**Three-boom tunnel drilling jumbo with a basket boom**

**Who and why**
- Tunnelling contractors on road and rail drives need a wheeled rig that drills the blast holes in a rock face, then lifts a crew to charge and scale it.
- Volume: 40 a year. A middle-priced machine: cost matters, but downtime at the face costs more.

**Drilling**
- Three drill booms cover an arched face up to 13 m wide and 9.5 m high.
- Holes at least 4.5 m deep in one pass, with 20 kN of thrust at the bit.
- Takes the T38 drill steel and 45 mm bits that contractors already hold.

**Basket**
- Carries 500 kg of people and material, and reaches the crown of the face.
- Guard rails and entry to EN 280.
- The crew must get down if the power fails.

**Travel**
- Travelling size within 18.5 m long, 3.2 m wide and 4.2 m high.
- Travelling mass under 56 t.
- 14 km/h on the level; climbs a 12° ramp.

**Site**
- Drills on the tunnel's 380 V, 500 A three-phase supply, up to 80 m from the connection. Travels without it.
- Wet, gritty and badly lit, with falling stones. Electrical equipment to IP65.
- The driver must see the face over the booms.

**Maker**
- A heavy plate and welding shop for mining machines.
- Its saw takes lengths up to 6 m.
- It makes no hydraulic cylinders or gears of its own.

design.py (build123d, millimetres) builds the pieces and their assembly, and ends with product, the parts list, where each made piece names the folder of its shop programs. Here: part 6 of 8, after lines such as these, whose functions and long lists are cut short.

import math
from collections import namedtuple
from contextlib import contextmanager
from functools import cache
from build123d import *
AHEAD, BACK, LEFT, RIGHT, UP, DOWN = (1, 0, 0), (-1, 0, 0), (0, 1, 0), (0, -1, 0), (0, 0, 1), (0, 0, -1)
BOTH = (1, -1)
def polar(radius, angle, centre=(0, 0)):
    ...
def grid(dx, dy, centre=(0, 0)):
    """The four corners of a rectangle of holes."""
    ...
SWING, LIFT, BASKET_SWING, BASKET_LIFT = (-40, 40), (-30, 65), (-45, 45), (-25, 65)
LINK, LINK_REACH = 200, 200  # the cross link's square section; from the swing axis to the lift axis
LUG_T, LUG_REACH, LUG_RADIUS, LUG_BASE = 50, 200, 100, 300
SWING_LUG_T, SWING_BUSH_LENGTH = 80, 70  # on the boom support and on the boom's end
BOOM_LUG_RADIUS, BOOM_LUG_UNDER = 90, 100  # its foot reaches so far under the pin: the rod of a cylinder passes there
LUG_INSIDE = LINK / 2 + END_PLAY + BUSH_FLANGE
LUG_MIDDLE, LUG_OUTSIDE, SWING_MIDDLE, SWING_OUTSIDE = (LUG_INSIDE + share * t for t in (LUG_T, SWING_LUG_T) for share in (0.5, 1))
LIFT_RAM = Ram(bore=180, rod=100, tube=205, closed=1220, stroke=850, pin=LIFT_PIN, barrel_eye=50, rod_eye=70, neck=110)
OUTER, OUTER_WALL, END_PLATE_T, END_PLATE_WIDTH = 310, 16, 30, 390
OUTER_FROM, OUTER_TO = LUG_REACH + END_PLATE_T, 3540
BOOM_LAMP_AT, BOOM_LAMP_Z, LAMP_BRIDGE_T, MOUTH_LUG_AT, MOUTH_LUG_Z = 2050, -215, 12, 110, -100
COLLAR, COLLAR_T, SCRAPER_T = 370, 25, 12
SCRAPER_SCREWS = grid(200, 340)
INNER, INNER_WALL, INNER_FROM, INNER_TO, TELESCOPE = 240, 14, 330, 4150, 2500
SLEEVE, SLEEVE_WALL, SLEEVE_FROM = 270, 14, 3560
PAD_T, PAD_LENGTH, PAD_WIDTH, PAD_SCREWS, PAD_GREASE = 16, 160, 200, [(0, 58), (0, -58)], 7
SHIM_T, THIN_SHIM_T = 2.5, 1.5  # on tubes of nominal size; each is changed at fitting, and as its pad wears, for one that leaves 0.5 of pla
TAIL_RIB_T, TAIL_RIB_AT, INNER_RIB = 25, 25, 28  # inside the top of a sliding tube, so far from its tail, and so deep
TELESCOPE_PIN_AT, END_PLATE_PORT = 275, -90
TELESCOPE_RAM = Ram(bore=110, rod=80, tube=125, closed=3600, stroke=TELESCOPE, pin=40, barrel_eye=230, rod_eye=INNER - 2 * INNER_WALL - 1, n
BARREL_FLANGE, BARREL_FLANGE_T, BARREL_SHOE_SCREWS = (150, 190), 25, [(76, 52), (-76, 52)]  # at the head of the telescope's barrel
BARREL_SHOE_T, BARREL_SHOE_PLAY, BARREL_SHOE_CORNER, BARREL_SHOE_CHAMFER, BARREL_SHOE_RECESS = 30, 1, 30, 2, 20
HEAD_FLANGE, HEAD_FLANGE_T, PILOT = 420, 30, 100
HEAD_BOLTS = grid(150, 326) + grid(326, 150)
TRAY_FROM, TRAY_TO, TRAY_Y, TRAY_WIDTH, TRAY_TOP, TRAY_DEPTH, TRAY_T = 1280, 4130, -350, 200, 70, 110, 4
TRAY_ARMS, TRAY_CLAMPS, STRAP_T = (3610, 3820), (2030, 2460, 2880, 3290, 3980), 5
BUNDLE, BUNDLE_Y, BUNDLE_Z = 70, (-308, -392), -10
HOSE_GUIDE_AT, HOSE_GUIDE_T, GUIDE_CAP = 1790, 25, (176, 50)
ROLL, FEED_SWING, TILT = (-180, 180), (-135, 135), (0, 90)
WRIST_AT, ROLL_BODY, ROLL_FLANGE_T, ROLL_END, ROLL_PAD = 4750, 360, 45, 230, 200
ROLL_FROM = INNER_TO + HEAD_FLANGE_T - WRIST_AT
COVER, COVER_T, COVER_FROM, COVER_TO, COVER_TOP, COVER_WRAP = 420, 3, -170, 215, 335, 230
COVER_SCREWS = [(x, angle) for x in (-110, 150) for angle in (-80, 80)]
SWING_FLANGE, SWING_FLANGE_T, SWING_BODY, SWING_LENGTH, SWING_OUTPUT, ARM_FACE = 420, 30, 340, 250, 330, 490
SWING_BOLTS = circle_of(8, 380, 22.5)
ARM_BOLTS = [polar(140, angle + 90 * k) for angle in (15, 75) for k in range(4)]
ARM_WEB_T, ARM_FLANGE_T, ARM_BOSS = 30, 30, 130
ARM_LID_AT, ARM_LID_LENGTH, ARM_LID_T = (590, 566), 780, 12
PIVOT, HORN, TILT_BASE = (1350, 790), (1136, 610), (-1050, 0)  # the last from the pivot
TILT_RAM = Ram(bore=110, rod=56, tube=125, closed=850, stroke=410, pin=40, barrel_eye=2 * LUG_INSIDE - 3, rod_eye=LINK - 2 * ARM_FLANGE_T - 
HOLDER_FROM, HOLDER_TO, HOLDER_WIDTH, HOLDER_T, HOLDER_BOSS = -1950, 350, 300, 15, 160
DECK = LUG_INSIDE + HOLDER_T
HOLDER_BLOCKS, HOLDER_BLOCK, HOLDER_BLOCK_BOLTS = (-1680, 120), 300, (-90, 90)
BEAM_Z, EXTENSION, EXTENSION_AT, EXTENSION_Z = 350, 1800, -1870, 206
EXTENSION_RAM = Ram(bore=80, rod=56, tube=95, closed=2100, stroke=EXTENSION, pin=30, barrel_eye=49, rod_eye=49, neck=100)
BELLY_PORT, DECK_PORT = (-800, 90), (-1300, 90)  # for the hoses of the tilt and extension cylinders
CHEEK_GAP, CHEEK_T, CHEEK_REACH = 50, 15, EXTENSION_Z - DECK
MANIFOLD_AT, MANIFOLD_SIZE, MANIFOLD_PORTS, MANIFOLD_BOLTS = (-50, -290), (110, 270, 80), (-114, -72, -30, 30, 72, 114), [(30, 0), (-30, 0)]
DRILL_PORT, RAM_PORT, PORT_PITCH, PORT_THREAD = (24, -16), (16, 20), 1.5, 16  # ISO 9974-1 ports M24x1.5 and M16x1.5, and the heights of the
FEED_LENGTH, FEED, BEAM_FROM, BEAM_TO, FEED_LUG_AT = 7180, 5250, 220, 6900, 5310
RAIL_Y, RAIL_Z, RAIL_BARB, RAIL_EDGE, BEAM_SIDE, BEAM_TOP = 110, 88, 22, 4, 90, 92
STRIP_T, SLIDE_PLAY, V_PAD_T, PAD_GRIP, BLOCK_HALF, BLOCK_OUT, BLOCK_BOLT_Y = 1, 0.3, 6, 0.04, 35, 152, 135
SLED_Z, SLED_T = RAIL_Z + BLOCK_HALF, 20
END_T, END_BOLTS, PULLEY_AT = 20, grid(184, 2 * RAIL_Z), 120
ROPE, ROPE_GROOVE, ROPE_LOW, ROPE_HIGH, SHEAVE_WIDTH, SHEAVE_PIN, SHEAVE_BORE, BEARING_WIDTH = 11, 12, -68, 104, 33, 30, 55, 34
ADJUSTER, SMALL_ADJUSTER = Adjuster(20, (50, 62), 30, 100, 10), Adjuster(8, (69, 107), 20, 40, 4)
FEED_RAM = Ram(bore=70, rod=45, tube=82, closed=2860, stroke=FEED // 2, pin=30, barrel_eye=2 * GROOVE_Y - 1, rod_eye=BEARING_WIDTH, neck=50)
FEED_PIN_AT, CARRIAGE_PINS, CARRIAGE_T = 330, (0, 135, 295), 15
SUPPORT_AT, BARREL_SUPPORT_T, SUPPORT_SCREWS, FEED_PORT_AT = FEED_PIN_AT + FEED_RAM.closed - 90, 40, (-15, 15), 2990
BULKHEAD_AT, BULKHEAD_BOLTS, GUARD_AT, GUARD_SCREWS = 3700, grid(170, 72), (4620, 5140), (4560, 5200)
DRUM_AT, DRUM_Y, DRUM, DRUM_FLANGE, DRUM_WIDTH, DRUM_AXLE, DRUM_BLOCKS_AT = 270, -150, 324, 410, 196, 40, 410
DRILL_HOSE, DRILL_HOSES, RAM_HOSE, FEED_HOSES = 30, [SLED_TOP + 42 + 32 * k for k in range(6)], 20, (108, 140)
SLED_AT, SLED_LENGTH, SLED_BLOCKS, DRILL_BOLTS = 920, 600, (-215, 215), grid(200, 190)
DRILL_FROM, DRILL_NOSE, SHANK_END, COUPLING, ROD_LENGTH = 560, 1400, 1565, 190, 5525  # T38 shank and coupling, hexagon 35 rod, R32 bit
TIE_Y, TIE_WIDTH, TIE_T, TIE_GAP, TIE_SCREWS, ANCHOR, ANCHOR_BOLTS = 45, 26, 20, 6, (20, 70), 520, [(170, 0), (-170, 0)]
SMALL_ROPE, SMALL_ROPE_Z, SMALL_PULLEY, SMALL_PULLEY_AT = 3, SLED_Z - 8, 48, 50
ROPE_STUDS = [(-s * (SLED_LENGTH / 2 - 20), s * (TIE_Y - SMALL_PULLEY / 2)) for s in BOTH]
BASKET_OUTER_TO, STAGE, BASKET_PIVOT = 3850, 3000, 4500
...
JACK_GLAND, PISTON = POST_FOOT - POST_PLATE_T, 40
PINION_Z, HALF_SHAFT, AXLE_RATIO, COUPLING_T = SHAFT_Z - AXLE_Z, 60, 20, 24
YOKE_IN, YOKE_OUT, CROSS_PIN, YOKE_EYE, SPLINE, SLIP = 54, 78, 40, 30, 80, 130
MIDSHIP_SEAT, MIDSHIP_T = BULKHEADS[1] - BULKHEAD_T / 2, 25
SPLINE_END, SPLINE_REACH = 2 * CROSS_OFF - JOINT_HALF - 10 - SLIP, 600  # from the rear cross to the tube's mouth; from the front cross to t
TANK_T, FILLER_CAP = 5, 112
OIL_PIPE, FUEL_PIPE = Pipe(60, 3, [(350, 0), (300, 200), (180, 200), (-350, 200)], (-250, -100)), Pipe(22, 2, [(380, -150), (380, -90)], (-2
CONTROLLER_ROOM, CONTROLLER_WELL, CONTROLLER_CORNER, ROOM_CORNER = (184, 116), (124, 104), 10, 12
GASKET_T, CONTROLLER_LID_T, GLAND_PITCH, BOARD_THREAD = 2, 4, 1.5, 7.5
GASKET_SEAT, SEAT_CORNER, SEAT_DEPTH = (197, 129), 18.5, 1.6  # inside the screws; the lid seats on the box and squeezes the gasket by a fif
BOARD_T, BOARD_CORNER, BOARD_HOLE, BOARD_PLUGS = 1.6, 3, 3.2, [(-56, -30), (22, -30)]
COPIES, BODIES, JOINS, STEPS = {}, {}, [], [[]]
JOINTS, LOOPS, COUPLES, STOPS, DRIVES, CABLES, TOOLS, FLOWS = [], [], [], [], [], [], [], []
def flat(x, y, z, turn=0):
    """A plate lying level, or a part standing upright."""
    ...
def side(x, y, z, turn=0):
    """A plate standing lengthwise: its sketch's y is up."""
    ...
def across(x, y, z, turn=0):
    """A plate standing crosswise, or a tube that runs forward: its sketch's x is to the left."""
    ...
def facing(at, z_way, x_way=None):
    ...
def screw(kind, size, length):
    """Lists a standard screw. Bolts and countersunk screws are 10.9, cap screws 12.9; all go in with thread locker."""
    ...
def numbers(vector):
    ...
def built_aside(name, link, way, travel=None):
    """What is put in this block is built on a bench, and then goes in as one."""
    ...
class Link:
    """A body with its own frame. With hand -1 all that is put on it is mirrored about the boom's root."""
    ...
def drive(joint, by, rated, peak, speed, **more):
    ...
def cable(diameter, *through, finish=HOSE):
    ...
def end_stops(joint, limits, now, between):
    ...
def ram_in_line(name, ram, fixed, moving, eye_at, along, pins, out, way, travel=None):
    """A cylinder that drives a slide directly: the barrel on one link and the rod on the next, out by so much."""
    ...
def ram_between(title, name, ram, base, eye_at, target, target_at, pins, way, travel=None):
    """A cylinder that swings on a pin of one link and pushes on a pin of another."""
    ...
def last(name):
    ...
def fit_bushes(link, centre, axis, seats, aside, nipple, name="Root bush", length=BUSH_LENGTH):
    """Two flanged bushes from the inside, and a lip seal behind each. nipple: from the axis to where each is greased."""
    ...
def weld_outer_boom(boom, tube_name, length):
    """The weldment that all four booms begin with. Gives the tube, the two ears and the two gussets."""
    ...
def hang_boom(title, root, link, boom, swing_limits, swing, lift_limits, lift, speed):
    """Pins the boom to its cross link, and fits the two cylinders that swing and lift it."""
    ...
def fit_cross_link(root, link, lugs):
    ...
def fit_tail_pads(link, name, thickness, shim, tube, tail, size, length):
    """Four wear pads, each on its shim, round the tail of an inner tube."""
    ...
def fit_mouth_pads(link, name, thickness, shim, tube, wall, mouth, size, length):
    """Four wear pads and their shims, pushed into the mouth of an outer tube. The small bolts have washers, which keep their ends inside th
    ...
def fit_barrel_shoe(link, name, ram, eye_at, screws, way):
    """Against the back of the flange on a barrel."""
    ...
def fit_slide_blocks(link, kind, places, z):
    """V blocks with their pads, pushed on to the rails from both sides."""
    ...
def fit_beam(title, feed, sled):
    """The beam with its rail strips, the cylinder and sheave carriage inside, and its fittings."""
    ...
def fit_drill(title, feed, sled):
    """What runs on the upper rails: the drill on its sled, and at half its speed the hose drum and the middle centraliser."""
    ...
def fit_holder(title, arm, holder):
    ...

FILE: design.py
def drill_boom(title, root, lugs, inlet, pose):
    link = root.moved(Rot(0, 0, pose.swing), f"{title} cross link")
    boom = link.moved(Pos(LINK_REACH, 0, 0) * Rot(0, -pose.lift, 0), f"{title} outer boom")
    inner = boom.moved(Pos(pose.telescope, 0, 0), f"{title} inner boom")
    wrist = inner.moved(Pos(WRIST_AT, 0, 0) * Rot(pose.roll, 0, 0), f"{title} wrist")
    arm = wrist.moved(Rot(0, pose.feed_swing, 0), f"{title} wrist arm")
    holder = arm.moved(Pos(*PIVOT, 0), f"{title} holder")
    feed = holder.moved(Pos(EXTENSION_AT + EXTENSION_RAM.closed + pose.feed_extension - FEED_LUG_AT, 0, BEAM_Z), f"{title} feed beam")
    sled = feed.moved(Location(), f"{title} drill")

    fit_cross_link(root, link, lugs)
    with built_aside(f"{title} boom", boom, AHEAD, 260):
        with built_aside(f"{title} outer weldment", boom, UP):
            tube, ears, gussets = weld_outer_boom(boom, "Outer boom", OUTER_TO)
            boom.put("Lamp bridge", across(BOOM_LAMP_AT, 0, 0), DOWN, 200, weld=[tube, *gussets])
            boom.put("Hose guide", across(HOSE_GUIDE_AT, 0, 0), RIGHT, weld=gussets[1:])
        fit_bushes(boom, (0, 0, 0), LEFT, ears, BACK, (-BOOM_LUG_RADIUS, 0, 0), "Swing bush", SWING_BUSH_LENGTH)
        with built_aside(f"{title} inner boom", inner, AHEAD, OUTER_TO):
            with built_aside(f"{title} inner weldment", inner, UP):
                core = inner.put("Inner boom", across(0, 0, 0), UP)
                inner.put("Inner tail rib", across(INNER_FROM + TAIL_RIB_AT, 0, 0), BACK, 2 * TAIL_RIB_AT, weld=[core])
                flange = inner.put("Head flange", across(INNER_TO + HEAD_FLANGE_T / 2, 0, 0), weld=[core])
                sleeve = inner.put("Head sleeve", across(0, 0, 0), BACK, INNER_TO, weld=[flange])
                arms = [inner.put("Tray arm", across(x, 0, 0), RIGHT, weld=[sleeve]) for x in TRAY_ARMS]
                tray = inner.put("Hose tray", across(0, TRAY_Y, TRAY_TOP), DOWN, weld=arms)
                for x in TRAY_CLAMPS:
                    inner.put("Hose clamp", across(x, TRAY_Y, TRAY_TOP - TRAY_DEPTH - 35), DOWN, weld=[tray])
            fit_tail_pads(inner, "Tail pad", PAD_T, SHIM_T, INNER, INNER_FROM, 10, 30)
            # The cylinder goes in low, so that its upper shoe passes under the tail rib. It is then lifted, and the lower shoe is pushed in beneath it.
            shoe = "Barrel shoe", TELESCOPE_RAM, TELESCOPE_PIN_AT, BARREL_SHOE_SCREWS
            with built_aside(f"{title} telescope cylinder", inner, [(0, 0, -INNER_RIB - BARREL_SHOE_PLAY), (-INNER_TO, 0, 0)]):
                ram = ram_in_line("Telescope cylinder", TELESCOPE_RAM, boom, inner, (TELESCOPE_PIN_AT, 0, 0), AHEAD, LEFT, pose.telescope, UP)
                fit_barrel_shoe(boom, *shoe, UP)
            fit_barrel_shoe(boom.moved(Rot(180, 0, 0)), *shoe, [(pose.telescope - TELESCOPE_RAM.closed, 0, 0), (0, 0, INNER)])
            inner.pin("Telescope head pin", (TELESCOPE_PIN_AT + TELESCOPE_RAM.closed, 0, 0), LEFT)
        boom.pin("Telescope base pin", (TELESCOPE_PIN_AT, 0, 0), LEFT)
        fit_mouth_pads(boom, "Mouth pad", PAD_T, SHIM_T, OUTER, OUTER_WALL, OUTER_TO, 10, 30)
        boom.grease((INNER_FROM + PAD_LENGTH / 2 + 5, 0, OUTER / 2), UP)
        boom.put("Guide cap", across(HOSE_GUIDE_AT, 0, 0), UP)
        boom.screws("Bolt", 8, 70, UP, [(HOSE_GUIDE_AT, TRAY_Y, BUNDLE_Z + GUIDE_CAP[1])])
        boom.mount("Boom lamp", LAMP, across(BOOM_LAMP_AT + LAMP_BRIDGE_T / 2, 0, BOOM_LAMP_Z))
        for turn, way in ((0, UP), (180, DOWN)):
            boom.put("Scraper", across(OUTER_TO + SCRAPER_T / 2, 0, 0, turn), way, 150)
        boom.fasten_round("Shoulder screw", SHOULDER + SHOULDER_THREAD, AHEAD, [(OUTER_TO + SCRAPER_T, y, z) for y, z in SCRAPER_SCREWS])
    rams = hang_boom(title, root, link, boom, SWING, pose.swing, LIFT, pose.lift, 5)
    inner.joint(f"{title} telescope", "slide", boom, AHEAD, (0, TELESCOPE), pose.telescope, at=(INNER_FROM, 0, 0))
    end_stops(f"{title} telescope", (0, TELESCOPE), pose.telescope, ram)
    drive(f"{title} telescope", ram, 80000, 100000, 200)  # pushing, it is relieved at 110 bar

    roll = [inner.place("Roll actuator shaft", flat(WRIST_AT, 0, 0)), wrist.place("Roll actuator housing", Location())]
    inner.step(roll, AHEAD, 60)
    inner.fasten_round(screw("Bolt", 20, 60), 60, BACK, [(INNER_TO, y, z) for y, z in HEAD_BOLTS], 30)
    wrist.joint(f"{title} roll-over", "hinge", inner, AHEAD, ROLL, pose.roll, at=(ROLL_FROM + 300, 0, 0))
    drive(f"{title} roll-over", roll, 32000, 36000, 15)
    with built_aside(f"{title} cover", wrist, AHEAD, 450):
        shell = wrist.put("Cover shell", Location())
        wrist.put("Cover dome", across(COVER_TO, 0, 0), weld=[shell])
    for x, angle in COVER_SCREWS:
        wrist.screws("Cap screw", 8, 20, (0, *polar(1, 180 + angle)), [(x, *polar(COVER / 2, 180 + angle))])
    seat = facing((0, ROLL_PAD, 0), LEFT, AHEAD)
    turn = [wrist.place("Swing actuator case", seat), arm.place("Swing actuator output", seat)]
    wrist.step(turn, LEFT, 60)
    wrist.screws("Cap screw", 16, 55, LEFT, [(x, ROLL_PAD + SWING_FLANGE_T, z) for x, z in SWING_BOLTS])
    arm.joint(f"{title} feed swing", "hinge", wrist, LEFT, FEED_SWING, pose.feed_swing, at=(0, ROLL_PAD + 150, 0))
    drive(f"{title} feed swing", turn, 29000, 32000, 15)
    with built_aside(f"{title} wrist arm", arm, LEFT, 60):
        web = arm.put("Arm web", side(0, ARM_FACE + ARM_WEB_T / 2, 0))
        flanges = [arm.put("Arm flange", flat(0, 0, s * (LINK - ARM_FLANGE_T) / 2), LEFT, weld=[web]) for s in BOTH]
        arm.put("Arm lid", side(*ARM_LID_AT, 0), LEFT, 250, weld=flanges)
        arm.put("Arm boss", flat(*PIVOT, 0), weld=flanges)
    arm.screws("Cap screw", 20, 60, LEFT, [(x, ARM_FACE + ARM_WEB_T, z) for x, z in ARM_BOLTS])
    tilt = ram_between(f"{title} tilt cylinder", "Tilt cylinder", TILT_RAM, holder, (*TILT_BASE, 0), arm, (*HORN, 0), UP, LEFT, 350)
    arm.pin("Tilt horn pin", (*HORN, 0), DOWN)
    fit_holder(title, arm, holder)
    holder.joint(f"{title} feed tilt", "hinge", arm, DOWN, TILT)
    drive(f"{title} feed tilt", tilt, 25000, 29000, 8)  # at its shortest lever, pulling

    push = ram_in_line("Extension cylinder", EXTENSION_RAM, holder, feed, (EXTENSION_AT, 0, EXTENSION_Z), AHEAD, LEFT, pose.feed_extension, [(-2 * CHEEK_T, 0, 0), (0, 0, 150)])
    holder.pin("Cheek pin", (EXTENSION_AT, 0, EXTENSION_Z), RIGHT)
    with built_aside(f"{title} feed", feed, UP, 200):
        pull, carriage = fit_beam(title, feed, sled)
    feed.pin("Cheek pin", (FEED_LUG_AT, 0, EXTENSION_Z - BEAM_Z), LEFT)
    fit_slide_blocks(holder, "Holder", HOLDER_BLOCKS, BEAM_Z - RAIL_Z)
    holder.screws("Bolt", 12, 90, UP, [(x + dx, s * BLOCK_BOLT_Y, BEAM_Z - RAIL_Z + BLOCK_HALF) for x in HOLDER_BLOCKS for dx in HOLDER_BLOCK_BOLTS for s in BOTH])
    feed.joint(f"{title} feed extension", "slide", holder, AHEAD, (0, EXTENSION), pose.feed_extension, at=(BULKHEAD_AT, 0, -RAIL_Z))
    end_stops(f"{title} feed extension", (0, EXTENSION), pose.feed_extension, push)
    drive(f"{title} feed extension", push, 40000, 50000, 200)  # pushing, it is relieved at 100 bar
    half = fit_drill(title, feed, sled)
    sled.joint(f"{title} drill feed", "slide", feed, AHEAD, (0, FEED), at=(SLED_AT, 0, RAIL_Z))
    for follower in (carriage, half):
        COUPLES.append({"follows": follower.body, "drive": f"{title} drill feed", "ratio": 0.5, "cable": True})
    end_stops(f"{title} drill feed", (0,), 0, pull)
    end_stops(f"{title} drill feed", (FEED,), 0, (last("Rope anchor"), last("Sled stop")))
    drive(f"{title} drill feed", pull, 20000, 24000, 300)  # the cylinder feeds by pulling; it pushes the drill back at 120 bar
    lay_ropes(feed, carriage, half, sled)
    lay_boom_hoses(root, boom, inner, wrist, arm, holder, feed, half, sled, rams, tilt[2], inlet)


# ================================================================ ropes and hoses of a drill boom
def round_wheel(link, centre, radius, start, sweep, plane=Plane.XZ):
    """Points every 45 degrees round a wheel, from one angle through so many degrees."""
    turn, points = math.copysign(90, sweep), []
    for k in range(round(abs(sweep) / 45) + 1):
        angle = start + k * turn / 2
        points.append(link.via(Vector(centre) + plane.from_local_coords(polar(radius, angle)), plane.from_local_coords(polar(1, angle + turn))))
    return points


def lay_ropes(feed, carriage, half, sled):
    """Two ropes double the cylinder's stroke; two small ones draw the drum sled forward and back at half the drill's speed."""
    low, pulley, anchor, seat = -ROPE_LOW, (ROPE_HIGH - ROPE_LOW) / 2, ANCHOR / 2 - 20, SLED_Z - 12.5
    cable(ROPE, feed.via((BEAM_TO + END_T + ADJUSTER.out, *ADJUSTER.at), BACK), feed.via((BEAM_TO - 50, *ADJUSTER.at), BACK), *round_wheel(carriage, (CARRIAGE_PINS[2], 0, 0), low, 90, 180),
          *round_wheel(feed, (BEAM_TO + PULLEY_AT, 0, PULLEY_Z), pulley, -90, 180), sled.via((SLED_AT + anchor, 0, seat), BACK), finish="steel")
    cable(ROPE, feed.via((SUPPORT_AT - BARREL_SUPPORT_T / 2, 0, low), AHEAD), *round_wheel(carriage, (CARRIAGE_PINS[1], 0, 0), low, 90, -180),
          *round_wheel(feed, (BEAM_FROM - PULLEY_AT, 0, PULLEY_Z), pulley, -90, -180), sled.via((SLED_AT - anchor, 0, seat), AHEAD), finish="steel")
    for s, end, pulley, (x, y) in zip(BOTH, (BEAM_TO, BEAM_FROM), SMALL_PULLEYS, ROPE_STUDS):
        line = s * SMALL_ADJUSTER.at[0], SMALL_ADJUSTER.at[1]
        cable(SMALL_ROPE, *(feed.via((end + s * out, *line), (-s, 0, 0)) for out in (END_T + SMALL_ADJUSTER.out, -20)), *round_wheel(half, (*pulley, SMALL_ROPE_Z), SMALL_PULLEY / 2, 90 * s, 180, Plane.XY),
              sled.via((SLED_AT + x - s * SHOULDER / 2, y, SMALL_ROPE_Z), (s, 0, 0)), finish="steel")


def lay_root_lines(root, boom, rams, inlet):
    """The hoses of both lift cylinders, and the bus from the swing encoder to the lift encoder. inlet gives the way from the valve bank."""
    for (_, _, _, barrel, _), s in zip(rams, BOTH):
        y, z = s * LIFT_HOSE_AT[0], LIFT_HOSE_AT[1]
        cable(28, *inlet(y, z), root.via((-LUG_REACH, y, z), AHEAD), root.via((150, s * 90, -330), (1, 0, -0.4)), root.via((520, s * 130, -480), (1, s * 0.3, 0.1)),
              barrel.via((-(LIFT_RAM.closed + 60), 0, -170), (1, 0, 0.5)), barrel.via((-(LIFT_RAM.closed - LIFT_RAM.neck - 60), 0, -LIFT_RAM.tube / 2), (1, 0, 1)))
    top, out = SWING_OUTSIDE + 23, -SWING_OUTSIDE - 23
    cable(8, root.via((-68, 0, top), BACK), root.via((-110, -60, top + 30), RIGHT), root.via((0, -170, top + 40), (1, -0.3, 0)), boom.via((40, out - 70, 100), (1, 0, -0.5)), boom.via((130, out - 25, 10), (0, 1, -0.5)), boom.via((68, out, 0), BACK))


def under_link(root, inlet):
    """The way of a telescope's hose, from the valve bank to below the cross link."""
    return [*inlet(0, LIFT_HOSE_AT[1]), root.via((-LUG_REACH, 0, LIFT_HOSE_AT[1]), AHEAD), root.via((130, 0, -270), (1, 0, 0.4))]


def lay_boom_hoses(root, boom, inner, wrist, arm, holder, feed, half, sled, rams, tilt_barrel, inlet):
    lay_root_lines(root, boom, rams, inlet)
    ports_z, (mx, my) = -DECK - MANIFOLD_SIZE[2] / 2, MANIFOLD_AT
    for k, y in enumerate(BUNDLE_Y):
        cable(BUNDLE, *inlet(*BUNDLE_AT[k]), root.via((-LUG_REACH, *BUNDLE_AT[k]), AHEAD), boom.via((450, y - 110, -40), (1, 0.1, -0.05)),
              *(boom.via((x, y, BUNDLE_Z), AHEAD) for x in (TRAY_FROM - 50, HOSE_GUIDE_AT, OUTER_TO)), inner.via((TRAY_TO - 30, y, BUNDLE_Z), AHEAD),
              inner.via((WRIST_AT - 330 - 70 * k, y + 110, -290 - 30 * k), (0.1, 0.7, -0.7)), wrist.via((-330 - 60 * k, 200, -430 - 40 * k), (0.4, 1, 0)), arm.via((150, 520 + 80 * k, -330), (1, 0.2, 0.2)),
              holder.via((mx - 400, my - 40 + 80 * k, ports_z - 30), (1, 0, 0.1)), holder.via((mx - MANIFOLD_SIZE[0] / 2, my - 40 + 80 * k, ports_z), AHEAD))
    plug = -LUG_OUTSIDE - 23
    cable(8, holder.via((mx - 40, my + MANIFOLD_SIZE[1] / 2, ports_z), LEFT), holder.via((-130, -70, plug), LEFT), holder.via((-68, 0, plug), AHEAD))
    cable(24, *under_link(root, inlet), boom.via((LUG_REACH - 50, 0, END_PLATE_PORT - 30), (1, 0, 1)),
          boom.via((OUTER_FROM, 0, END_PLATE_PORT), AHEAD), boom.via((TELESCOPE_PIN_AT + 110, 0, -TELESCOPE_RAM.tube / 2), (1, 0, 1)))
    branch = TRAY_TO - 45, BUNDLE_Y[0], BUNDLE_Z
    cable(20, inner.via(branch, AHEAD), inner.via((INNER_TO + HEAD_FLANGE_T + ROLL_FLANGE_T / 2, -HEAD_FLANGE / 2, 0), LEFT))
    outlet, ram_z = mx + MANIFOLD_SIZE[0] / 2, ports_z + RAM_PORT[1]
    for k, port in enumerate(MANIFOLD_PORTS[2:]):
        dx, dy = grid(22, 22)[k]
        under = [holder.via((outlet, my + port, ram_z), AHEAD), holder.via((200 - 15 * k, -130 + 22 * k, -DECK - 80), (0, 1, -0.3)), holder.via((0, 70 + 22 * k, -DECK - 120), BACK),
                 holder.via((BELLY_PORT[0] + 150 + dx, BELLY_PORT[1] + dy, -DECK - 100 - dx), BACK), holder.via((BELLY_PORT[0] + dx, BELLY_PORT[1] + dy, HOLDER_T / 2 - DECK), UP)]
        if dx > 0:
            cable(RAM_HOSE, *under, holder.via((BELLY_PORT[0] + 90, 110, 40 * dy / 11), AHEAD), tilt_barrel.via((480 + 70 * k, TILT_RAM.tube / 2, 0), (0.5, -1, 0)))
        else:
            cable(RAM_HOSE, *under, holder.via((TILT_BASE[0], 105 + dy, dy), BACK), holder.via((DECK_PORT[0], DECK_PORT[1] + dy, DECK - HOLDER_T / 2), (-0.3, 0, 1)),
                  holder.via((DECK_PORT[0] - 80 - 40 * k, EXTENSION_RAM.tube / 2, EXTENSION_Z), (-0.5, -1, 0)))
    for k in range(2):
        cable(28, inner.via(branch, DOWN), inner.via((INNER_TO - 150 - 50 * k, -120, -SLEEVE / 2 - 60), (0, 1, -0.6)), inner.via((INNER_TO - 250 - 110 * k, 230, -400), (-0.3, 1, 0)), inner.via((INNER_TO - 100 - 60 * k, 600 + 50 * k, -280), (1, 0.3, 0.3)),
              wrist.via((-420, 400 + 30 * k, -60 * k), (1, -0.2, 0.2)), wrist.via((-SWING_BODY / 2 - 45, ROLL_PAD + 125 + 40 * k, 20 - 40 * k), AHEAD))

    def to_bulkhead(k, port, port_z, z):
        y = my + port
        return [holder.via((outlet, y, port_z), AHEAD), holder.via((400 + 25 * k, y + 150, ports_z - 70), (1, 0.2, 0)), holder.via((640 + 22 * k, -260 + 20 * k, -20), (0, -0.7, 0.7)),
                holder.via((380, HOSE_LINE - 80, 380 + 32 * k), (-1, 0.1, 0.5)), feed.via((BULKHEAD_AT + 60, HOSE_LINE, z), BACK), feed.via((BULKHEAD_AT - 60, HOSE_LINE, z), BACK)]
    wrap = DRUM / 2 + DRILL_HOSE / 2 + 2
    for k, (port, z) in enumerate(zip(MANIFOLD_PORTS, DRILL_HOSES)):
        cable(DRILL_HOSE, *to_bulkhead(k, port, ports_z + DRILL_PORT[1], z), *round_wheel(half, (DRUM_AT, DRUM_Y, z), wrap, -90, -180, Plane.XY), sled.via((DRILL_FROM - 30, DRUM_Y + wrap, z), AHEAD))
    for k, (port, z, dz) in enumerate(zip(MANIFOLD_PORTS, FEED_HOSES, (-11, 11))):
        cable(RAM_HOSE, *to_bulkhead(k - 2, port, ram_z, z), feed.via((BULKHEAD_AT - 350, -230, 40 + dz), (-1, 0.4, -0.3)), feed.via((FEED_PORT_AT + 110, -BEAM_SIDE - 90, dz), BACK),
              feed.via((FEED_PORT_AT, -BEAM_SIDE, dz), LEFT), feed.via((FEED_PORT_AT, 2 - FEED_RAM.tube / 2, dz), LEFT))


# ================================================================ the basket and its boom
def weld_basket(basket):
    frame = basket.put("Basket frame", flat(0, 0, FLOOR_Z + FLOOR_FRAME_T / 2))
    tube = basket.put("Torque tube", side(MAST_AT, 0, FLOOR_Z - MAST / 2), DOWN, weld=[frame])
    for s in BOTH:
        lug = basket.put("Basket lug", side(0, s * BASKET_LUG_Y, 0), DOWN, weld=[frame, tube])
        basket.put("Floor bearer", side(0, s * FLOOR_RIB_Y, FLOOR_Z), DOWN, weld=[frame, lug])
    basket.put("Basket floor", flat(0, 0, FLOOR_TOP - FLOOR_T / 2), weld=[frame])
    for turn in (0, 180):
        basket.put("Toe board", Pos(0, 0, FLOOR_Z + FLOOR_FRAME_T + TOE_BOARD / 2) * Rot(turn, 0, 0), UP, weld=[frame])
    mast = basket.put("Basket mast", flat(MAST_AT, 0, 0), travel=200, weld=[frame])
    for s in BOTH:
        basket.put("Mast cheek", side(LEVEL_BASE[0], s * (CHEEK_GAP + CHEEK_T) / 2, LEVEL_BASE[1]), BACK, weld=[mast])
    feet = [flat(x, y, 0, TAPER * math.copysign(1, y) if x in SIDE_POSTS else 90) for x, y in POSTS_AT]
    posts = [basket.put("Lower post", foot, travel=200, weld=[frame]) for foot in feet]
    behind_gate = [k for k, (x, y) in enumerate(POSTS_AT) if y > 0 and x <= SIDE_POSTS[0]]
    knees = [basket.put(name, flat(0, 0, MID_RAIL), travel=700, weld=[post for k, post in enumerate(posts) if (k in behind_gate) == short] + [mast]) for name, short in (("Knee rail", False), ("Short knee rail", True))]
    posts = []
    for k, ((x, y), foot) in enumerate(zip(POSTS_AT, feet)):
        lean = 0 if x == RAIL_REAR else -LEAN if x in SIDE_POSTS and y > 0 else LEAN
        posts.append(basket.put("Leaning post" if lean else "Upper post", foot * Pos(0, 0, MID_RAIL) * Rot(lean, 0, 0) * Pos(0, 0, -MID_RAIL), travel=200, weld=[knees[k in behind_gate]]))
    basket.put("Hand rail", flat(0, 0, TOP_RAIL), travel=700, weld=posts + [mast])
    for s in BOTH:
        basket.put("Canopy post", canopy_foot(s), travel=1200, weld=[frame, knees[s > 0]])
        basket.put("Harness eye", facing((MAST_AT, s * (MAST / 2 + 40), HARNESS_Z), (s, 0, 0), DOWN), (0, s, 0), weld=[mast])
        basket.moved(GATE).put("Gate lug", facing((GATE_SPAN * (s < 0), -(RAIL + GATE_LUG_T) / 2, 0), (0, -s, 0), (s, 0, 0)), RIGHT, weld=[knees[s > 0]])


def fit_gate(basket):
    face = -RAIL / 2 - GATE_LUG_T
    posts = basket.moved(GATE)
    gate = posts.moved(Pos(0, face - SHOULDER / 2, 0), "basket gate")
    bar = gate.put("Gate bar", side(0, 0, 0))
    _, rest, stop = posts.fasten("Shoulder screw", SHOULDER + SHOULDER_THREAD, RIGHT, [(x, face - SHOULDER, z) for x, z in ((0, 0), (GATE_SPAN, 0), GATE_STOP)])
    gate.joint(gate.body, "hinge", basket, RIGHT, (0, GATE_OPEN), holds_by="hand")
    for angle, meets in ((0, rest), (GATE_OPEN, stop)):
        end_stops(gate.body, (angle,), 0, (bar, meets))


def fit_canopy(basket):
    canopy, stroke = basket.moved(Location(), "canopy"), (0, CANOPY_RAM.stroke)
    base, top = (MAST_AT, 0, CANOPY_RAM_Z), (MAST_AT, 0, CANOPY_Z - CHEEK_REACH)
    ram = ram_in_line("Canopy cylinder", CANOPY_RAM, basket, canopy, base, UP, LEFT, stroke[1], UP, TOP_RAIL)
    basket.pin("Canopy base pin", base, LEFT, (300, 0, 0))
    with built_aside("canopy", canopy, UP, 300):
        roof = canopy.put("Canopy", flat(0, 0, CANOPY_Z + 2.5))
        for turn, way in ((0, LEFT), (180, RIGHT)):
            canopy.put("Canopy rim", Pos(0, 0, CANOPY_Z - 30) * Rot(turn, 0, 0), way, 600, weld=[roof])
        for s in BOTH:
            canopy.put("Canopy leg", canopy_foot(s), DOWN, weld=[roof])
            canopy.put("Cylinder cheek", side(MAST_AT, s * (CHEEK_GAP + CHEEK_T) / 2, top[2], 180), DOWN, weld=[roof])
    canopy.pin("Cheek pin", top, LEFT)
    canopy.joint("canopy lift", "slide", basket, UP, stroke, stroke[1], at=(SIDE_POSTS[0] - 90, 0, CANOPY_POST_TOP - 100))
    end_stops("canopy lift", stroke, stroke[1], ram)
    drive("canopy lift", ram, 8000, 11000, 100)  # relieved at 60 bar: half of what buckles it


def weld_hose_rail(link, x, z, to):
    rail = link.put("Hose rail", across(x, GUIDE_Y, z), RIGHT, weld=[to])
    link.put("Hose eye", across(x - HOSE_EYE_AT, HOSE_EYE_Y, z), RIGHT, weld=[rail])

def basket_boom(root, lugs, inlet, swing, lift, first_out, second_out):
    link = root.moved(Rot(0, 0, swing), "basket cross link")
    boom = link.moved(Pos(LINK_REACH, 0, 0) * Rot(0, -lift, 0), "basket outer boom")
    second = boom.moved(Pos(first_out, 0, 0), "basket second section")
    third = second.moved(Pos(second_out, 0, 0), "basket third section")
    basket = third.moved(Pos(BASKET_PIVOT, 0, 0) * Rot(0, lift, 0), "basket")
    first_eye = (FIRST_RAM_AT + FIRST_RAM.closed, 0, FIRST_RAM_Z)

    fit_cross_link(root, link, lugs)
    with built_aside("basket boom", boom, AHEAD, 260):
        with built_aside("basket outer weldment", boom, UP):
            tube, ears, _ = weld_outer_boom(boom, "Basket outer boom", BASKET_OUTER_TO)
            for s in BOTH:
                boom.put("Stage base cheek", side(FIRST_RAM_AT, s * (CHEEK_GAP + CHEEK_T) / 2, FIRST_RAM_Z), DOWN, weld=[tube])
        fit_bushes(boom, (0, 0, 0), LEFT, ears, BACK, (-BOOM_LUG_RADIUS, 0, 0), "Swing bush", SWING_BUSH_LENGTH)
        outside = ram_in_line("First stage cylinder", FIRST_RAM, boom, second, (FIRST_RAM_AT, 0, FIRST_RAM_Z), AHEAD, LEFT, first_out, AHEAD, BASKET_OUTER_TO)
        boom.pin("Cheek pin", (FIRST_RAM_AT, 0, FIRST_RAM_Z), LEFT)
        with built_aside("basket second section", second, AHEAD, BASKET_OUTER_TO):
            with built_aside("second weldment", second, UP):
                core = second.put("Second section", across(0, 0, 0), UP)
                second.put("Second tail rib", across(SECOND_FROM + TAIL_RIB_AT, 0, 0), BACK, 2 * TAIL_RIB_AT, weld=[core])
                collar = second.put("Second collar", across(SECOND_TO - HEAD_T / 2, 0, 0), weld=[core])
                saddle = second.put("Stage saddle", across(STAGE_SADDLE_AT + STAGE_SADDLE_T / 2, 0, 0), DOWN, weld=[core])
                for s in BOTH:
                    second.put("Stage cheek", side(first_eye[0], s * (CHEEK_GAP + CHEEK_T) / 2, FIRST_RAM_Z), DOWN, weld=[core, collar, saddle])
                weld_hose_rail(second, SECOND_TO - HEAD_T, GUIDE_Z[0], collar)
            fit_tail_pads(second, "Thin tail pad", THIN_PAD_T, SHIM_T, SECOND, SECOND_FROM, 8, 20)
            with built_aside("basket third section", third, AHEAD, SECOND_TO):
                with built_aside("third weldment", third, UP):
                    core = third.put("Third section", across(0, 0, 0), UP)
                    third.put("Third tail rib", across(THIRD_FROM + TAIL_RIB_AT, 0, 0), BACK, 2 * TAIL_RIB_AT, weld=[core])
                    head = third.put("Third head plate", across(THIRD_TO + HEAD_T / 2, 0, 0), weld=[core])
                    cheeks = [third.put("Head cheek", side(BASKET_PIVOT, s * (HEAD_GAP + HEAD_T) / 2, 0), AHEAD, weld=[head]) for s in BOTH]
                    hub = third.put("Head boss", side(BASKET_PIVOT, 0, 0), travel=300, weld=cheeks)
                    weld_hose_rail(third, THIRD_TO, GUIDE_Z[1], head)
                for s in BOTH:
                    third.put("Basket bush", side(BASKET_PIVOT, s * (BOSS_LENGTH - BASKET_BUSH) / 2, 0), (0, s, 0), 120, press=[hub])
                    third.grease((BASKET_PIVOT, s * (BOSS_LENGTH - BASKET_BUSH) / 2, -BASKET_BOSS / 2), DOWN)
                fit_tail_pads(third, "Thin tail pad", THIN_PAD_T, THIN_SHIM_T, THIRD, THIRD_FROM, 8, 20)
                # As in a drill boom, the cylinder goes in low, with its upper shoe on.
                shoe = "Stage shoe", SECOND_RAM, SECOND_RAM_AT, STAGE_SHOE_SCREWS
                with built_aside("second stage cylinder", third, [(0, 0, -THIRD_RIB - BARREL_SHOE_PLAY), (-THIRD_TO, 0, 0)]):
                    inside = ram_in_line("Second stage cylinder", SECOND_RAM, second, third, (SECOND_RAM_AT, 0, 0), AHEAD, LEFT, second_out, UP)
                    fit_barrel_shoe(second, *shoe, UP)
                fit_barrel_shoe(second.moved(Rot(180, 0, 0)), *shoe, [(second_out - SECOND_RAM.closed, 0, 0), (0, 0, THIRD)])
                third.pin("Second stage head pin", (SECOND_RAM_AT + SECOND_RAM.closed, 0, 0), LEFT)
            second.pin("Second stage base pin", (SECOND_RAM_AT, 0, 0), LEFT)
            fit_mouth_pads(second, "Thin mouth pad", THIN_PAD_T, THIN_SHIM_T, SECOND, SECOND_WALL, SECOND_TO, 8, 25)
        fit_mouth_pads(boom, "Thin mouth pad", THIN_PAD_T, SHIM_T, OUTER, OUTER_WALL, BASKET_OUTER_TO, 8, 30)
        boom.grease((SECOND_FROM + PAD_LENGTH / 2 + 5, 0, OUTER / 2), UP)
        second.pin("Cheek pin", first_eye, LEFT)
    rams = hang_boom("basket", root, link, boom, BASKET_SWING, swing, BASKET_LIFT, lift, 3)
    for moving, on, out, ram, name in ((second, boom, first_out, outside, "basket first stage"), (third, second, second_out, inside, "basket second stage")):
        moving.joint(name, "slide", on, AHEAD, (0, STAGE), out, at=(THIRD_FROM, 0, 0))
        end_stops(name, (0, STAGE), out, ram)
        drive(name, ram, 65000, 76000, 100)  # pushing, relieved at 80 bar

    with built_aside("basket", basket, AHEAD, 300):
        with built_aside("basket weldment", basket, UP):
            weld_basket(basket)
        for name, mount, z in MAST_UNITS:
            basket.mount(name, mount, across(MAST_AT + MAST / 2, 0, z))
        fit_gate(basket)
        fit_canopy(basket)
    basket.pin("Basket pin", (0, 0, 0), LEFT)
    horn = (BASKET_PIVOT + LEVEL_HORN[0], 0, LEVEL_HORN[1])
    level = ram_between("levelling cylinder", "Levelling cylinder", LEVEL_RAM, basket, (LEVEL_BASE[0], 0, LEVEL_BASE[1]), third, horn, LEFT, BACK, 250)
    basket.pin("Cheek pin", (LEVEL_BASE[0], 0, LEVEL_BASE[1]), LEFT)
    third.pin("Levelling pin", horn, LEFT)
    basket.joint("basket levelling", "hinge", third, LEFT, BASKET_LIFT, lift)
    drive("basket levelling", level, 10000, 12500, 3)  # at its shortest lever, pulling
    TOOLS.append({"on": "Basket floor-1", "at": numbers(basket.at((BASKET_REAR + BASKET_FRONT) / 2, 0, FLOOR_TOP)), "payload_kg": 500})

    lay_root_lines(root, boom, rams, inlet)
    upper, lower = (THIRD_TO - HOSE_EYE_AT, HOSE_EYE_Y, GUIDE_Z[1]), (SECOND_TO - HEAD_T - HOSE_EYE_AT, HOSE_EYE_Y, GUIDE_Z[0])
    cable(55, *inlet(*BASKET_HOSE_AT), root.via((-LUG_REACH, *BASKET_HOSE_AT), AHEAD), boom.via((700, -290, 60), AHEAD), boom.via((3100, -290, 60), (1, -0.1, -0.2)), boom.via((3750, -520, -330), (1, -0.1, -0.3)),
          second.via(lower, AHEAD), third.via((upper[0] - 1500, -560, -330), AHEAD), third.via(upper, AHEAD), third.via((BASKET_PIVOT - 600, -450, -130), (1, 0.1, 0)), basket.via((BASKET_REAR + 20, -380, FLOOR_Z), (0.3, 0, 1)))
    cable(24, *under_link(root, inlet), boom.via((330, -60, -230), (1, -0.3, 0)), boom.via((FIRST_RAM_AT + 60, -115, FIRST_RAM_Z), AHEAD), boom.via((FIRST_RAM_AT + 220, -FIRST_RAM.tube / 2, FIRST_RAM_Z), (0.5, 1, 0)))
    cable(24, third.via((BASKET_PIVOT - 600, -450, -130), (1, 0.1, 0)), third.via((THIRD_TO + HEAD_T + 120, -90, -190), LEFT), third.via((THIRD_TO + HEAD_T + 80, 0, -120), (-0.5, 0, 1)), third.via((THIRD_TO + HEAD_T, 0, STAGE_PORT), BACK),
          third.via((SECOND_RAM_AT + SECOND_RAM.closed, 0, -SECOND_RAM.pin), (-1, 0, 0.5)))  # through the second cylinder's rod
    cable(20, third.via((BASKET_PIVOT - 600, -410, -130), (1, 0.2, 0)), basket.via((-60, -270, 500), UP), basket.via((LEVEL_BASE[0] + 20, -LEVEL_RAM.tube / 2, LEVEL_BASE[1] - 120), LEFT))
    face = MAST_AT + MAST / 2

    def through_floor(dy):
        x, y = BASKET_PORT
        return [third.via((BASKET_PIVOT - 600, -450, -130), (1, 0.1, 0)), basket.via((120, -340, -50), (1, 0.6, 0)), basket.via((x - 20, y + dy - 50, 0), (0.4, 0.8, 0.8)), basket.via((x, y + dy, FLOOR_TOP), UP)]
    cable(16, *through_floor(12), basket.via((face + 70, -20, MAST_PORT_Z - 50), (-0.4, 0.5, 1)), basket.via((face, 0, MAST_PORT_Z), BACK), basket.via((MAST_AT + CANOPY_RAM.tube / 2, 0, MAST_PORT_Z), BACK))
    cable(12, *through_floor(-12), basket.via((face + 40, -70, 500), UP), basket.via((face + 40, -70, BASKET_CONTROLS_Z - 80), UP))
    cable(8, basket.via((face + 30, 25, INCLINOMETER_Z + 40), UP), basket.via((face + 30, 40, BASKET_CONTROLS_Z - 80), UP))
    cable(8, basket.via((face + 30, 25, BASKET_CONTROLS_Z + 80), UP), basket.via((face + 30, 25, BASKET_STOP_Z - 42), UP))


# ================================================================ the front frame
def halves(link):
    """The driver's left of a frame, and its right as a mirror image."""
    return [Link(link.body, link.root, link.frame, hand) for hand in BOTH]


def on_back(y, z, x=SUPPORT_BACK):
    """A place on the back of the boom support."""
    return facing((x, y, z), BACK, RIGHT)


def weld_front_frame(frame):
    """Gives the deck and the lugs of the two hinges."""
    belly = frame.put("Frame belly", flat(0, 0, CLEARANCE + BELLY_T / 2))
    walls = [frame.put("Frame bulkhead", across(x, 0, 0), UP, weld=[belly]) for x in BULKHEADS]
    for half in halves(frame):
        for s in BOTH:
            half.put("Steering lug", flat(*STEER_BASE, SHAFT_Z + s * STEER_LUG_Z), BACK, weld=[walls[1]])
    sides = [half.put("Frame side", side(0, FRAME_Y - FRAME_T / 2, 0), LEFT, weld=[belly, *walls]) for half in halves(frame)]
    for half, plate_side in zip(halves(frame), sides):
        half.put("Axle seat", flat(0, AXLE_SEAT_Y, AXLE_SEAT_Z + AXLE_SEAT_T / 2), DOWN, weld=[plate_side])
    end = frame.put("Hinge wall", across(FRAME_REAR - WALL_T / 2, 0, 0), BACK, weld=sides)
    deck = frame.put("Frame deck", flat(0, 0, FRAME_TOP + DECK_T / 2), weld=sides + [end])
    lugs = [[frame.put("Root lug", flat(HINGE_AT, 0, z + s * LUG_MIDDLE), BACK, weld=[end]) for s in BOTH] for z in HINGE_LEVELS]
    for half, plate_side in zip(halves(frame), sides):
        fender = half.put("Fender", facing((0, 0, 0), LEFT, BACK), weld=[plate_side])
        half.put("Fender lip", side(0, FENDER_OUT + FENDER_T / 2, 0), LEFT, weld=[fender])
        half.put("Lift mast", flat(LIFT_MAST_AT, LIFT_MAST_Y, 0), weld=[deck])
        half.put("Cylinder cheek", side(CAB_RAM_AT, (CHEEK_GAP + CHEEK_T) / 2, DECK_TOP + CHEEK_REACH), UP, weld=[deck])
    for bay, plate_side, left in zip(side_boxes(frame), sides, (True, False)):
        shell = bay.put("Side box", Location(), LEFT, weld=[plate_side])
        if left:
            bay.put("Box partition", across(PARTITION_AT, 0, 0), UP, 900, weld=[shell, plate_side])
        for s in BOTH:
            bay.put("Switch wall" if left and s > 0 else "Box end", across(s * (BOX_LENGTH - BOX_END_T) / 2, 0, 0), (s, 0, 0), weld=[shell, plate_side])
    weld_bumper(frame, sides)
    return deck, lugs


def side_boxes(frame):
    return [frame.moved(flat(BOX_AT, s * (FRAME_Y + BOX_WIDTH / 2), 0, 90 - 90 * s)) for s in BOTH]


def outrigger_line(half):
    """Z runs out and down along a housing."""
    return half.moved(facing((OUTRIGGER_AT, 0, OUTRIGGER_Z), (0, *polar(1, -OUTRIGGER_SLOPE)), BACK))


def weld_bumper(frame, sides):
    back = frame.put("Bumper back", across(FRAME_FRONT + BUMPER_T / 2, 0, 0), weld=sides)
    housings = [outrigger_line(half).put("Outrigger housing", Location(), BACK, weld=[back]) for half in halves(frame)]
    doublers = []
    for half, housing in zip(halves(frame), housings):
        for s, start in zip(BOTH, (HOUSING_TO - DOUBLER_LENGTH, BEAM_INNER_END + OUTRIGGER + 100 - DOUBLER_LENGTH)):
            place = facing((0, s * (HOUSING[1] + DOUBLER_T) / 2, start + DOUBLER_LENGTH / 2), LEFT, AHEAD)
            doublers.append(outrigger_line(half).put("Housing doubler", place, BACK, weld=[back, housing]))
    cheeks = [half.put("Bonnet cheek", side(0, BONNET_HALF - 20, 0), AHEAD, weld=[back]) for half in halves(frame)]
    face = frame.put("Bumper face", across(BUMPER_AT + BUMPER_T / 2, 0, 0), weld=housings + doublers + cheeks)
    ribs = [frame.put("Nose rib", flat(0, 0, z, -90), AHEAD, weld=[face]) for z in NOSE_RIBS]
    nose = frame.put("Nose", flat(0, 0, 0, -90), AHEAD, 300, weld=ribs)
    lamp_panel = frame.put("Lamp panel", across(NOSE_FACE + PANEL_T / 2, 0, 0), weld=[nose])
    for z in LAMP_GUARDS:
        frame.put("Lamp guard", flat(NOSE_FACE + PANEL_T, 0, z, -90), AHEAD, weld=[lamp_panel])


def weld_support(frame, deck):
    """Gives the plates that carry the side booms, the middle boom and the basket boom."""
    main = frame.put("Support plate", across(SUPPORT_FACE - SUPPORT_T / 2, 0, 0), UP, weld=[deck])
    gussets, stays = [], []
    for half in halves(frame):
        brace = half.put("Support brace", side(0, BRACE_Y, 0), UP, weld=[deck, main])
        ribs = [half.put("Support rib", flat(SUPPORT_BACK, 0, z), LEFT, weld=[main, brace]) for z in RIB_LEVELS]
        web = half.put("Support web", side(0, RIB_END + WEB_T / 2, 0), LEFT, weld=[main, *ribs])
        half.put("Support back plate", across(SUPPORT_BOX_BACK + BACK_PLATE_T / 2, 0, 0), BACK, weld=[brace, web, *ribs[1:]])
        gussets.append(half.put("Pedestal gusset", side(0, GUSSET_Y, 0), UP, weld=[deck, main]))
        half.put("Support wing", facing((WING_FOOT, 0, DECK_TOP), (math.cos(math.radians(WING_LEAN)), 0, math.sin(math.radians(WING_LEAN))), LEFT), weld=gussets[-1:])
        stays.append(half.put("Tower gusset", side(0, GUSSET_Y, 0), UP, weld=[deck, main]))
    pedestal = frame.put("Pedestal plate", across(PEDESTAL_FACE - SUPPORT_T / 2, 0, 0), weld=[deck, *gussets])
    tower = frame.put("Tower plate", across(TOWER_FACE - SUPPORT_T / 2, 0, 0), BACK, weld=[deck, *stays])
    back_stays = [half.put("Tower stay", side(0, GUSSET_Y, 0), BACK, weld=[deck, tower]) for half in halves(frame)]
    for (x, _, z), front, walls in ((MIDDLE_ROOT, pedestal, gussets), (BASKET_ROOT, tower, back_stays)):
        for s in (-1, 1):
            frame.put("Root rib", flat(x - LUG_REACH - SUPPORT_T, 0, z + s * (LUG_INSIDE + GUSSET_T / 2), 90), UP, 400, weld=[front, *walls])
    return main, pedestal, tower


# ================================================================ jacks, axles and tanks
def weld_post(post, **joins):
    tube = post.put("Jack post", Location(), LEFT, **joins)
    post.put("Post cap", flat(0, 0, POST_TOP + POST_PLATE_T / 2), weld=[tube])
    post.put("Post collar", flat(0, 0, POST_FOOT - POST_PLATE_T / 2), DOWN, weld=[tube])


def fit_jack(title, post, out, aside=None):
    rod = post.moved(Pos(0, 0, -out), title)
    jack = [post.place("Jack barrel", Location()), rod.place("Jack rod", Location())]
    post.step(jack, DOWN, POST_TOP - JACK_GLAND + 20)
    post.screws("Cap screw", 16, 45, UP, [(x, y, POST_TOP + POST_PLATE_T) for x, y in JACK_BOLTS], aside)
    rod.joint(title, "slide", post, DOWN, (0, JACK), out, at=(0, 0, JACK_GLAND + out))
    end_stops(title, (0, JACK), out, jack)
    drive(title, jack, 250000, 350000, 50)


def fit_outrigger(which, half, out):
    title, line = f"{which} outrigger", outrigger_line(half)
    beam = line.moved(Pos(0, 0, out), title)
    wide, drop = polar(out, OUTRIGGER_SLOPE)
    post = half.moved(Pos(OUTRIGGER_AT, POST_Y + wide, -drop), title)
    with built_aside(title, beam, UP, HOUSING_TO):
        with built_aside(f"{title} weldment", beam, UP):
            tube = beam.put("Outrigger beam", Location())
            for at, turn in ((HOUSING_TO - OUTRIGGER - CROSS_BAR[1] / 2, 0), (BEAM_INNER_END + CROSS_BAR[1] / 2, 180)):
                beam.put("Beam cross bar", flat(0, 0, at, turn), DOWN, at, weld=[tube])
            weld_post(post, weld=[tube])
        ram = ram_in_line("Outrigger cylinder", OUTRIGGER_RAM, line, beam, (0, 0, OUTRIGGER_PIN_AT), UP, AHEAD, out, DOWN, OUTRIGGER_RAM.closed)
        beam.put("Outrigger head pin", across(0, 0, OUTRIGGER_PIN_AT + OUTRIGGER_RAM.closed), travel=OUTRIGGER_BEAM[0], press=[tube])
    line.pin("Outrigger base pin", (0, 0, OUTRIGGER_PIN_AT), AHEAD, (0, -500, 0))
    line.grease((0, HOUSING[1] / 2, HOUSING_NIPPLE_AT), LEFT)
    beam.joint(title, "slide", half, UP, (0, OUTRIGGER), out, at=(0, 0, BEAM_INNER_END + 100))
    end_stops(title, (0, OUTRIGGER), out, ram)
    drive(title, ram, 40000, 42000, 100)
    fit_jack(f"{which} front jack", post, CLEARANCE - drop)
    for z in POST_LAMPS:
        post.mount("Work lamp", LAMP, across(POST / 2, 0, z))
    x = BUMPER_FACE + 16
    cable(24, half.via((x, 900, 900), (0, 1, -0.6)), half.via((x, 1150, 690), (0, 1, -0.6)), half.via((x, 1370 + wide / 5, 560), LEFT), post.via((x - OUTRIGGER_AT, -POST / 2 - wide / 3 - 20, 790), (0, 0.6, 1)),
          post.via((60, -POST / 2 - 110, POST_PORT_Z - 30), (-0.6, 0.8, 0.5)), post.via((0, -POST / 2 - 10, POST_PORT_Z), LEFT), post.via((0, -JACK_BARREL / 2, POST_PORT_Z), LEFT))
    cable(16, half.via((OUTRIGGER_AT, 300, 930), RIGHT), half.via((OUTRIGGER_AT, 0, OUTRIGGER_Z + 150), DOWN), line.via((0, 60, OUTRIGGER_PIN_AT + 20), UP), line.via((0, OUTRIGGER_RAM.tube / 2, OUTRIGGER_PIN_AT + 130), (0, -1, 1)))
    cable(18, half.via((x, 900, 900), (0, 0.5, -1)), half.via((x, 1130, 730), (0, 1, -0.1)), half.via((x, 1330, 800), (0, 1, 0.3)))
    cable(24, half.via((x, 900, 900), (0, -0.4, -1)), half.via((x, 740, 560), (0, -0.7, -1)), half.via((x + 10, 560, 440), (0, -1, -0.1)), half.via((x + 10, 250, 500), (0, -1, 0.6)))
    cable(18, half.via((x, 930, 860), (0, 0.3, -1)), half.via((x, 1010, 640), (0, 0.5, -1)), half.via((x, 1150, 450), (0, 0.7, -1)))


def fit_axle(title, housing, axle, line, x, turn, twin, way, more=()):
    """line: the body of the propeller shaft, which both wheels follow.  more: other parts of the axle, which come with it."""
    hubs = [axle.moved(facing((0, s * HUB_FACE, 0), (0, s, 0), AHEAD), f"{title} {which} wheel") for s, which in zip(BOTH, ("right", "left") if turn else ("left", "right"))]
    unit = [axle.place(housing, Location())] + [hub.place("Wheel hub", Location()) for hub in hubs]
    pinion = line.place("Axle pinion", flat(x, 0, 0, turn))
    axle.step([*unit, pinion, *more], way, 700)
    for hub, moving in zip(hubs, unit[1:]):
        places = [flat(0, 0, -WHEEL_OFFSET)] * twin + [facing((0, 0, WHEEL_OFFSET + DISC_T * (1 + twin)), DOWN, AHEAD)]
        for place in places:
            hub.step([hub.place("Wheel rim", place), hub.place("Tyre", place)], UP, 900)
        hub.screws("Bolt", 24, 70 if twin else 50, UP, [(x, y, DISC_T * (1 + twin)) for x, y in WHEEL_BOLTS])
        JOINTS.append({"name": hub.body, "type": "hinge", "on": axle.body, "moves": hub.body, "at": numbers(hub.at(0, 0, 0)), "axis": numbers(line.way(LEFT))})
        COUPLES.append({"follows": hub.body, "drive": line.body, "ratio": 1 / AXLE_RATIO, "between": [moving, pinion], "unit": True})
    return unit[0]


def fit_front_axle(frame, line):
    axle = frame.moved(flat(0, 0, AXLE_Z))
    fit_axle("front", "Axle housing", axle, line, 0, 0, True, DOWN)
    axle.screws("Bolt", 24, 80, DOWN, [(dx, s * AXLE_SEAT_Y + dy, AXLE_SEAT_Z - AXLE_Z - 45) for s in BOTH for dx, dy in AXLE_BOLTS])


def fit_rear_axle(rear, line, sides):
    """It is lifted in a little behind its place, and pushed forward on to the spigot of its shaft."""
    axle = rear.moved(flat(REAR_AXLE, 0, AXLE_Z, 180), "rear axle")
    trunnions = [rear.place("Axle trunnion", flat(REAR_AXLE, 0, SHAFT_Z, turn)) for turn in (0, 180)]
    housing = fit_axle("rear", "Rocking axle housing", axle, line, REAR_AXLE, 180, False, [(10, 0, 0), (0, 0, -900)], trunnions)
    rear.screws("Bolt", 24, 80, DOWN, [(REAR_AXLE + s * TRUNNION_AT + x, y, TRUNNION_TOP - TRUNNION_FOOT) for s in BOTH for x, y in TRUNNION_BOLTS])
    axle.joint("axle rocking", "hinge", rear, BACK, ROCK, at=(0, 0, PINION_Z), holds_by="load")
    for angle, plate_side in zip(ROCK, reversed(sides)):
        end_stops("axle rocking", (angle,), 0, (housing, plate_side))
    return axle


def bolt_shaft(line, x, way):
    """The eight bolts of a flange are brought in from the sides, four on each side."""
    for s in BOTH:
        line.screws("Bolt", 16, 35, way, [(x + way[0] * SHAFT_FLANGE_T, y, z) for y, z in SHAFT_BOLTS if s * y > 0], (0, s * 120, 0))


def fit_front_line(frame, front_line, rear_line):
    """From the front axle backward: a cardan shaft, the midship bearing and the centre shaft, whose two joints share the steering angle, so that both axles turn evenly."""
    front_line.put("Front prop shaft", Location(), BACK, 3000)
    bolt_shaft(front_line, -PINION_AT, BACK)
    frame.step([frame.place("Midship bearing case", flat(0, 0, SHAFT_Z)), front_line.place("Midship bearing shaft", Location())], BACK, 1400)
    frame.screws("Bolt", 16, 55, BACK, [(MIDSHIP_SEAT - MIDSHIP_T, y, SHAFT_Z + z) for y, z in MIDSHIP_BOLTS])
    bolt_shaft(front_line, MIDSHIP[1], AHEAD)
    front_line.joint(front_line.body, "hinge", frame, AHEAD, at=(100 - PINION_AT, 0, 0))
    rear_cross, tube = (rear_line.moved(Pos(HINGE_AT - CROSS_OFF, 0, 0), name) for name in ("rear joint cross", "centre shaft"))
    spline, front_cross = (rear_line.moved(Pos(HINGE_AT + CROSS_OFF, 0, 0), name) for name in ("slip spline", "front joint cross"))
    unit = [tube.place("Middle prop shaft", side(0, 0, 0)), spline.place("Slip spline", side(0, 0, 0, 180)), rear_cross.place("Joint cross", Location()), front_cross.place("Joint cross", Location()),
            rear_line.place("Joint yoke", flat(HINGE_AT - CROSS_OFF, 0, 0, 180)), front_line.place("Joint yoke", flat(HINGE_AT + CROSS_OFF, 0, 0))]
    front_line.step(unit, BACK, 1100)
    bolt_shaft(front_line, MIDSHIP[0], BACK)
    rear_cross.joint(rear_cross.body, "hinge", rear_line, UP, (-25, 25))
    tube.joint(tube.body, "hinge", rear_cross, LEFT, (-25, 25))
    spline.joint(spline.body, "slide", tube, AHEAD, (-SLIP, 10), at=(-SPLINE_REACH / 2, 0, 0))
    end_stops(spline.body, (-SLIP, 10), 0, unit)
    front_cross.joint(front_cross.body, "hinge", spline, LEFT, (-25, 25))
    LOOPS.append({"between": [front_cross.body, front_line.body], "at": numbers(front_cross.at(0, 0, 0)), "axis": numbers(front_cross.way(UP))})


def fit_tank(name, neck, link, mount, size, pipe, travel):
    with built_aside(name.lower(), link, UP, travel):
        floor = link.put(f"{name} floor", flat(0, 0, mount.foot / 2))
        shell = link.put(f"{name} shell", flat(0, 0, mount.foot), weld=[floor])
        for s in BOTH:
            link.put(f"{name} end", across(s * (size[0] + TANK_T) / 2, 0, mount.foot), (s, 0, 0), weld=[floor, shell])
        link.put(neck, flat(*pipe.filler, mount.foot + size[2]), weld=[shell])
        for at in pipe.places:
            link.put(f"{name} pipe", flat(*at, mount.foot), travel=size[2], weld=[shell])
    link.screws("Bolt", mount.size, mount.length, UP, [(x, y, mount.foot) for x, y in mount.holes])


def fill_side_boxes(frame):
    left, right = side_boxes(frame)
    fit_tank("Fuel tank", "Fuel filler", left.moved(flat(*BAY_AT, BOX_FLOOR)), BAY, FUEL_TANK_SIZE, FUEL_PIPE, 900)
    for at in BATTERIES_AT:
        left.mount("Battery", BATTERY, flat(*at, BOX_FLOOR), travel=900)
    left.mount("Battery switch", ISOLATOR, across(BOX_LENGTH / 2, *ISOLATOR_AT), travel=20)
    right.mount("Compressor", BAY, flat(*BAY_AT, BOX_FLOOR), travel=900)
    right.mount("Water pump", WATER_PUMP, flat(*WATER_PUMP_AT, BOX_FLOOR), travel=900)
    for bay, lid in ((left, "Box lid"), (right, "Plain box lid")):
        bay.put(lid, flat(0, 0, DECK_TOP - LID_T / 2), travel=80)
        bay.screws("Bolt", 10, 20, UP, [(x, y, DECK_TOP) for x, y in LID_BOLTS])

# ================================================================ controls and lamps
def fit_controller(link):
    height = CONTROLLER_SIZE[2]
    with built_aside(f"controller {len(COPIES.get('Controller box', [])) + 1}", link, UP, 100):
        link.put("Controller box", Location())
        link.put("Controller board", flat(0, 0, BOARD_Z))
        link.screws("Cap screw", 3, 8, UP, [(x, y, BOARD_Z + BOARD_T) for x, y in BOARD_SCREWS])
        for x in GLANDS:
            link.put("Cable gland", facing((x, -CONTROLLER_SIZE[1] / 2, GLAND_Z), RIGHT, AHEAD), travel=15)
    for x, (plug_x, plug_y) in zip(GLANDS, BOARD_PLUGS):
        cable(5, link.via((x, -CONTROLLER_SIZE[1] / 2 - 22, GLAND_Z), LEFT), link.via((x, -CONTROLLER_ROOM[1] / 2, GLAND_Z), LEFT),
              link.via(((x + plug_x) / 2, plug_y - 10, height - 5), LEFT), link.via((plug_x, plug_y, BOARD_Z + 10), DOWN))
    link.put("Controller gasket", flat(0, 0, height - SEAT_DEPTH + GASKET_T / 2))
    link.put("Controller lid", flat(0, 0, height + CONTROLLER_LID_T / 2))
    link.screws("Cap screw", CONTROLLER.size, CONTROLLER.length, UP, [(x, y, CONTROLLER.foot) for x, y in CONTROLLER.holes])


def fit_front_units(frame):
    for y, z in VALVE_BANKS_AT:
        frame.mount("Valve bank", VALVE_BANK, on_back(y, z), travel=400, aside=(-400, 0, 0))
    for y, z in CONTROLLERS_AT:
        fit_controller(frame.moved(on_back(y, z, SUPPORT_BOX_BACK)))
    for y, z in STOP_BOXES_AT:
        frame.mount("Stop button", STOP_BOX, on_back(y, z))
    for s, name in zip(BOTH, ("Emergency pump", "Brake block")):
        frame.mount(name, BRACE_UNIT, facing((BRACE_UNIT_AT[0], s * (BRACE_Y + GUSSET_T / 2), BRACE_UNIT_AT[1]), (0, s, 0), (-s, 0, 0)))
    bonnet = frame.moved(Pos(BUMPER_AT, 0, BUMPER_TOP) * Rot(0, BONNET_SLOPE, 0) * Rot(0, 0, 180))
    bonnet.put("Bonnet", flat(0, 0, BONNET_T / 2))
    bonnet.screws("Cap screw", 8, 16, UP, [(x, s * (BONNET_HALF - 20), BONNET_T) for x in BONNET_SCREWS for s in BOTH])
    for name, x, places in (("Work lamp", NOSE_FACE + PANEL_T, NOSE_LAMPS), ("Camera", NOSE_FACE + PANEL_T, NOSE_CAMERAS), ("Camera", BUMPER_FACE, BUMPER_CAMERAS)):
        for y, z in places:
            frame.mount(name, LAMP, across(x, y, z))
    frame.screws("Bolt", 12, 30, AHEAD, [(BUMPER_FACE, y, z) for y, z in BUMPER_BOLTS])
    frame.mount("Profile scanner", SCANNER, flat(*SCANNER_AT, NOSE_RIBS[1] + 10))
    for s in BOTH:
        frame.mount("Marker lamp", MARKER, across(FENDER[0][0] + FENDER_T / 2, s * MARKER_AT[0], MARKER_AT[1]))


# ================================================================ the cab
def hang_door(title, wall, s, y, leaf, hinges, lock_at, hinge_seat, lock_seat):
    """The lock and the hinges of a door that opens outward on side s. y: its outer face; hinges and lock_at are given by x and z."""
    door = wall.moved(Location(), title)
    place = facing((lock_at[0], y - s * CAB_SHEET, lock_at[1]), (0, s, 0), AHEAD)
    wall.step([door.place("Door lock", place, weld=[leaf]), wall.place("Door striker", place, weld=[lock_seat])], (0, -s, 0))
    for x, z in hinges:
        place = facing((x, y + s * (HINGE_OFF - CAB_SHEET), z), (0, 0, -s), BACK)
        hinge = [wall.place("Hinge leaf", place, weld=[hinge_seat]), door.place("Hinge arm", place, weld=[leaf])]
        wall.step(hinge, (0, s, 0))
    door.moved(place).joint(title, "hinge", wall, UP, (0, DOOR_OPEN), holds_by=hinge)  # shut, it is held by its lock
    end_stops(title, (0,), 0, (leaf, hinge_seat))
    end_stops(title, (DOOR_OPEN,), 0, hinge)
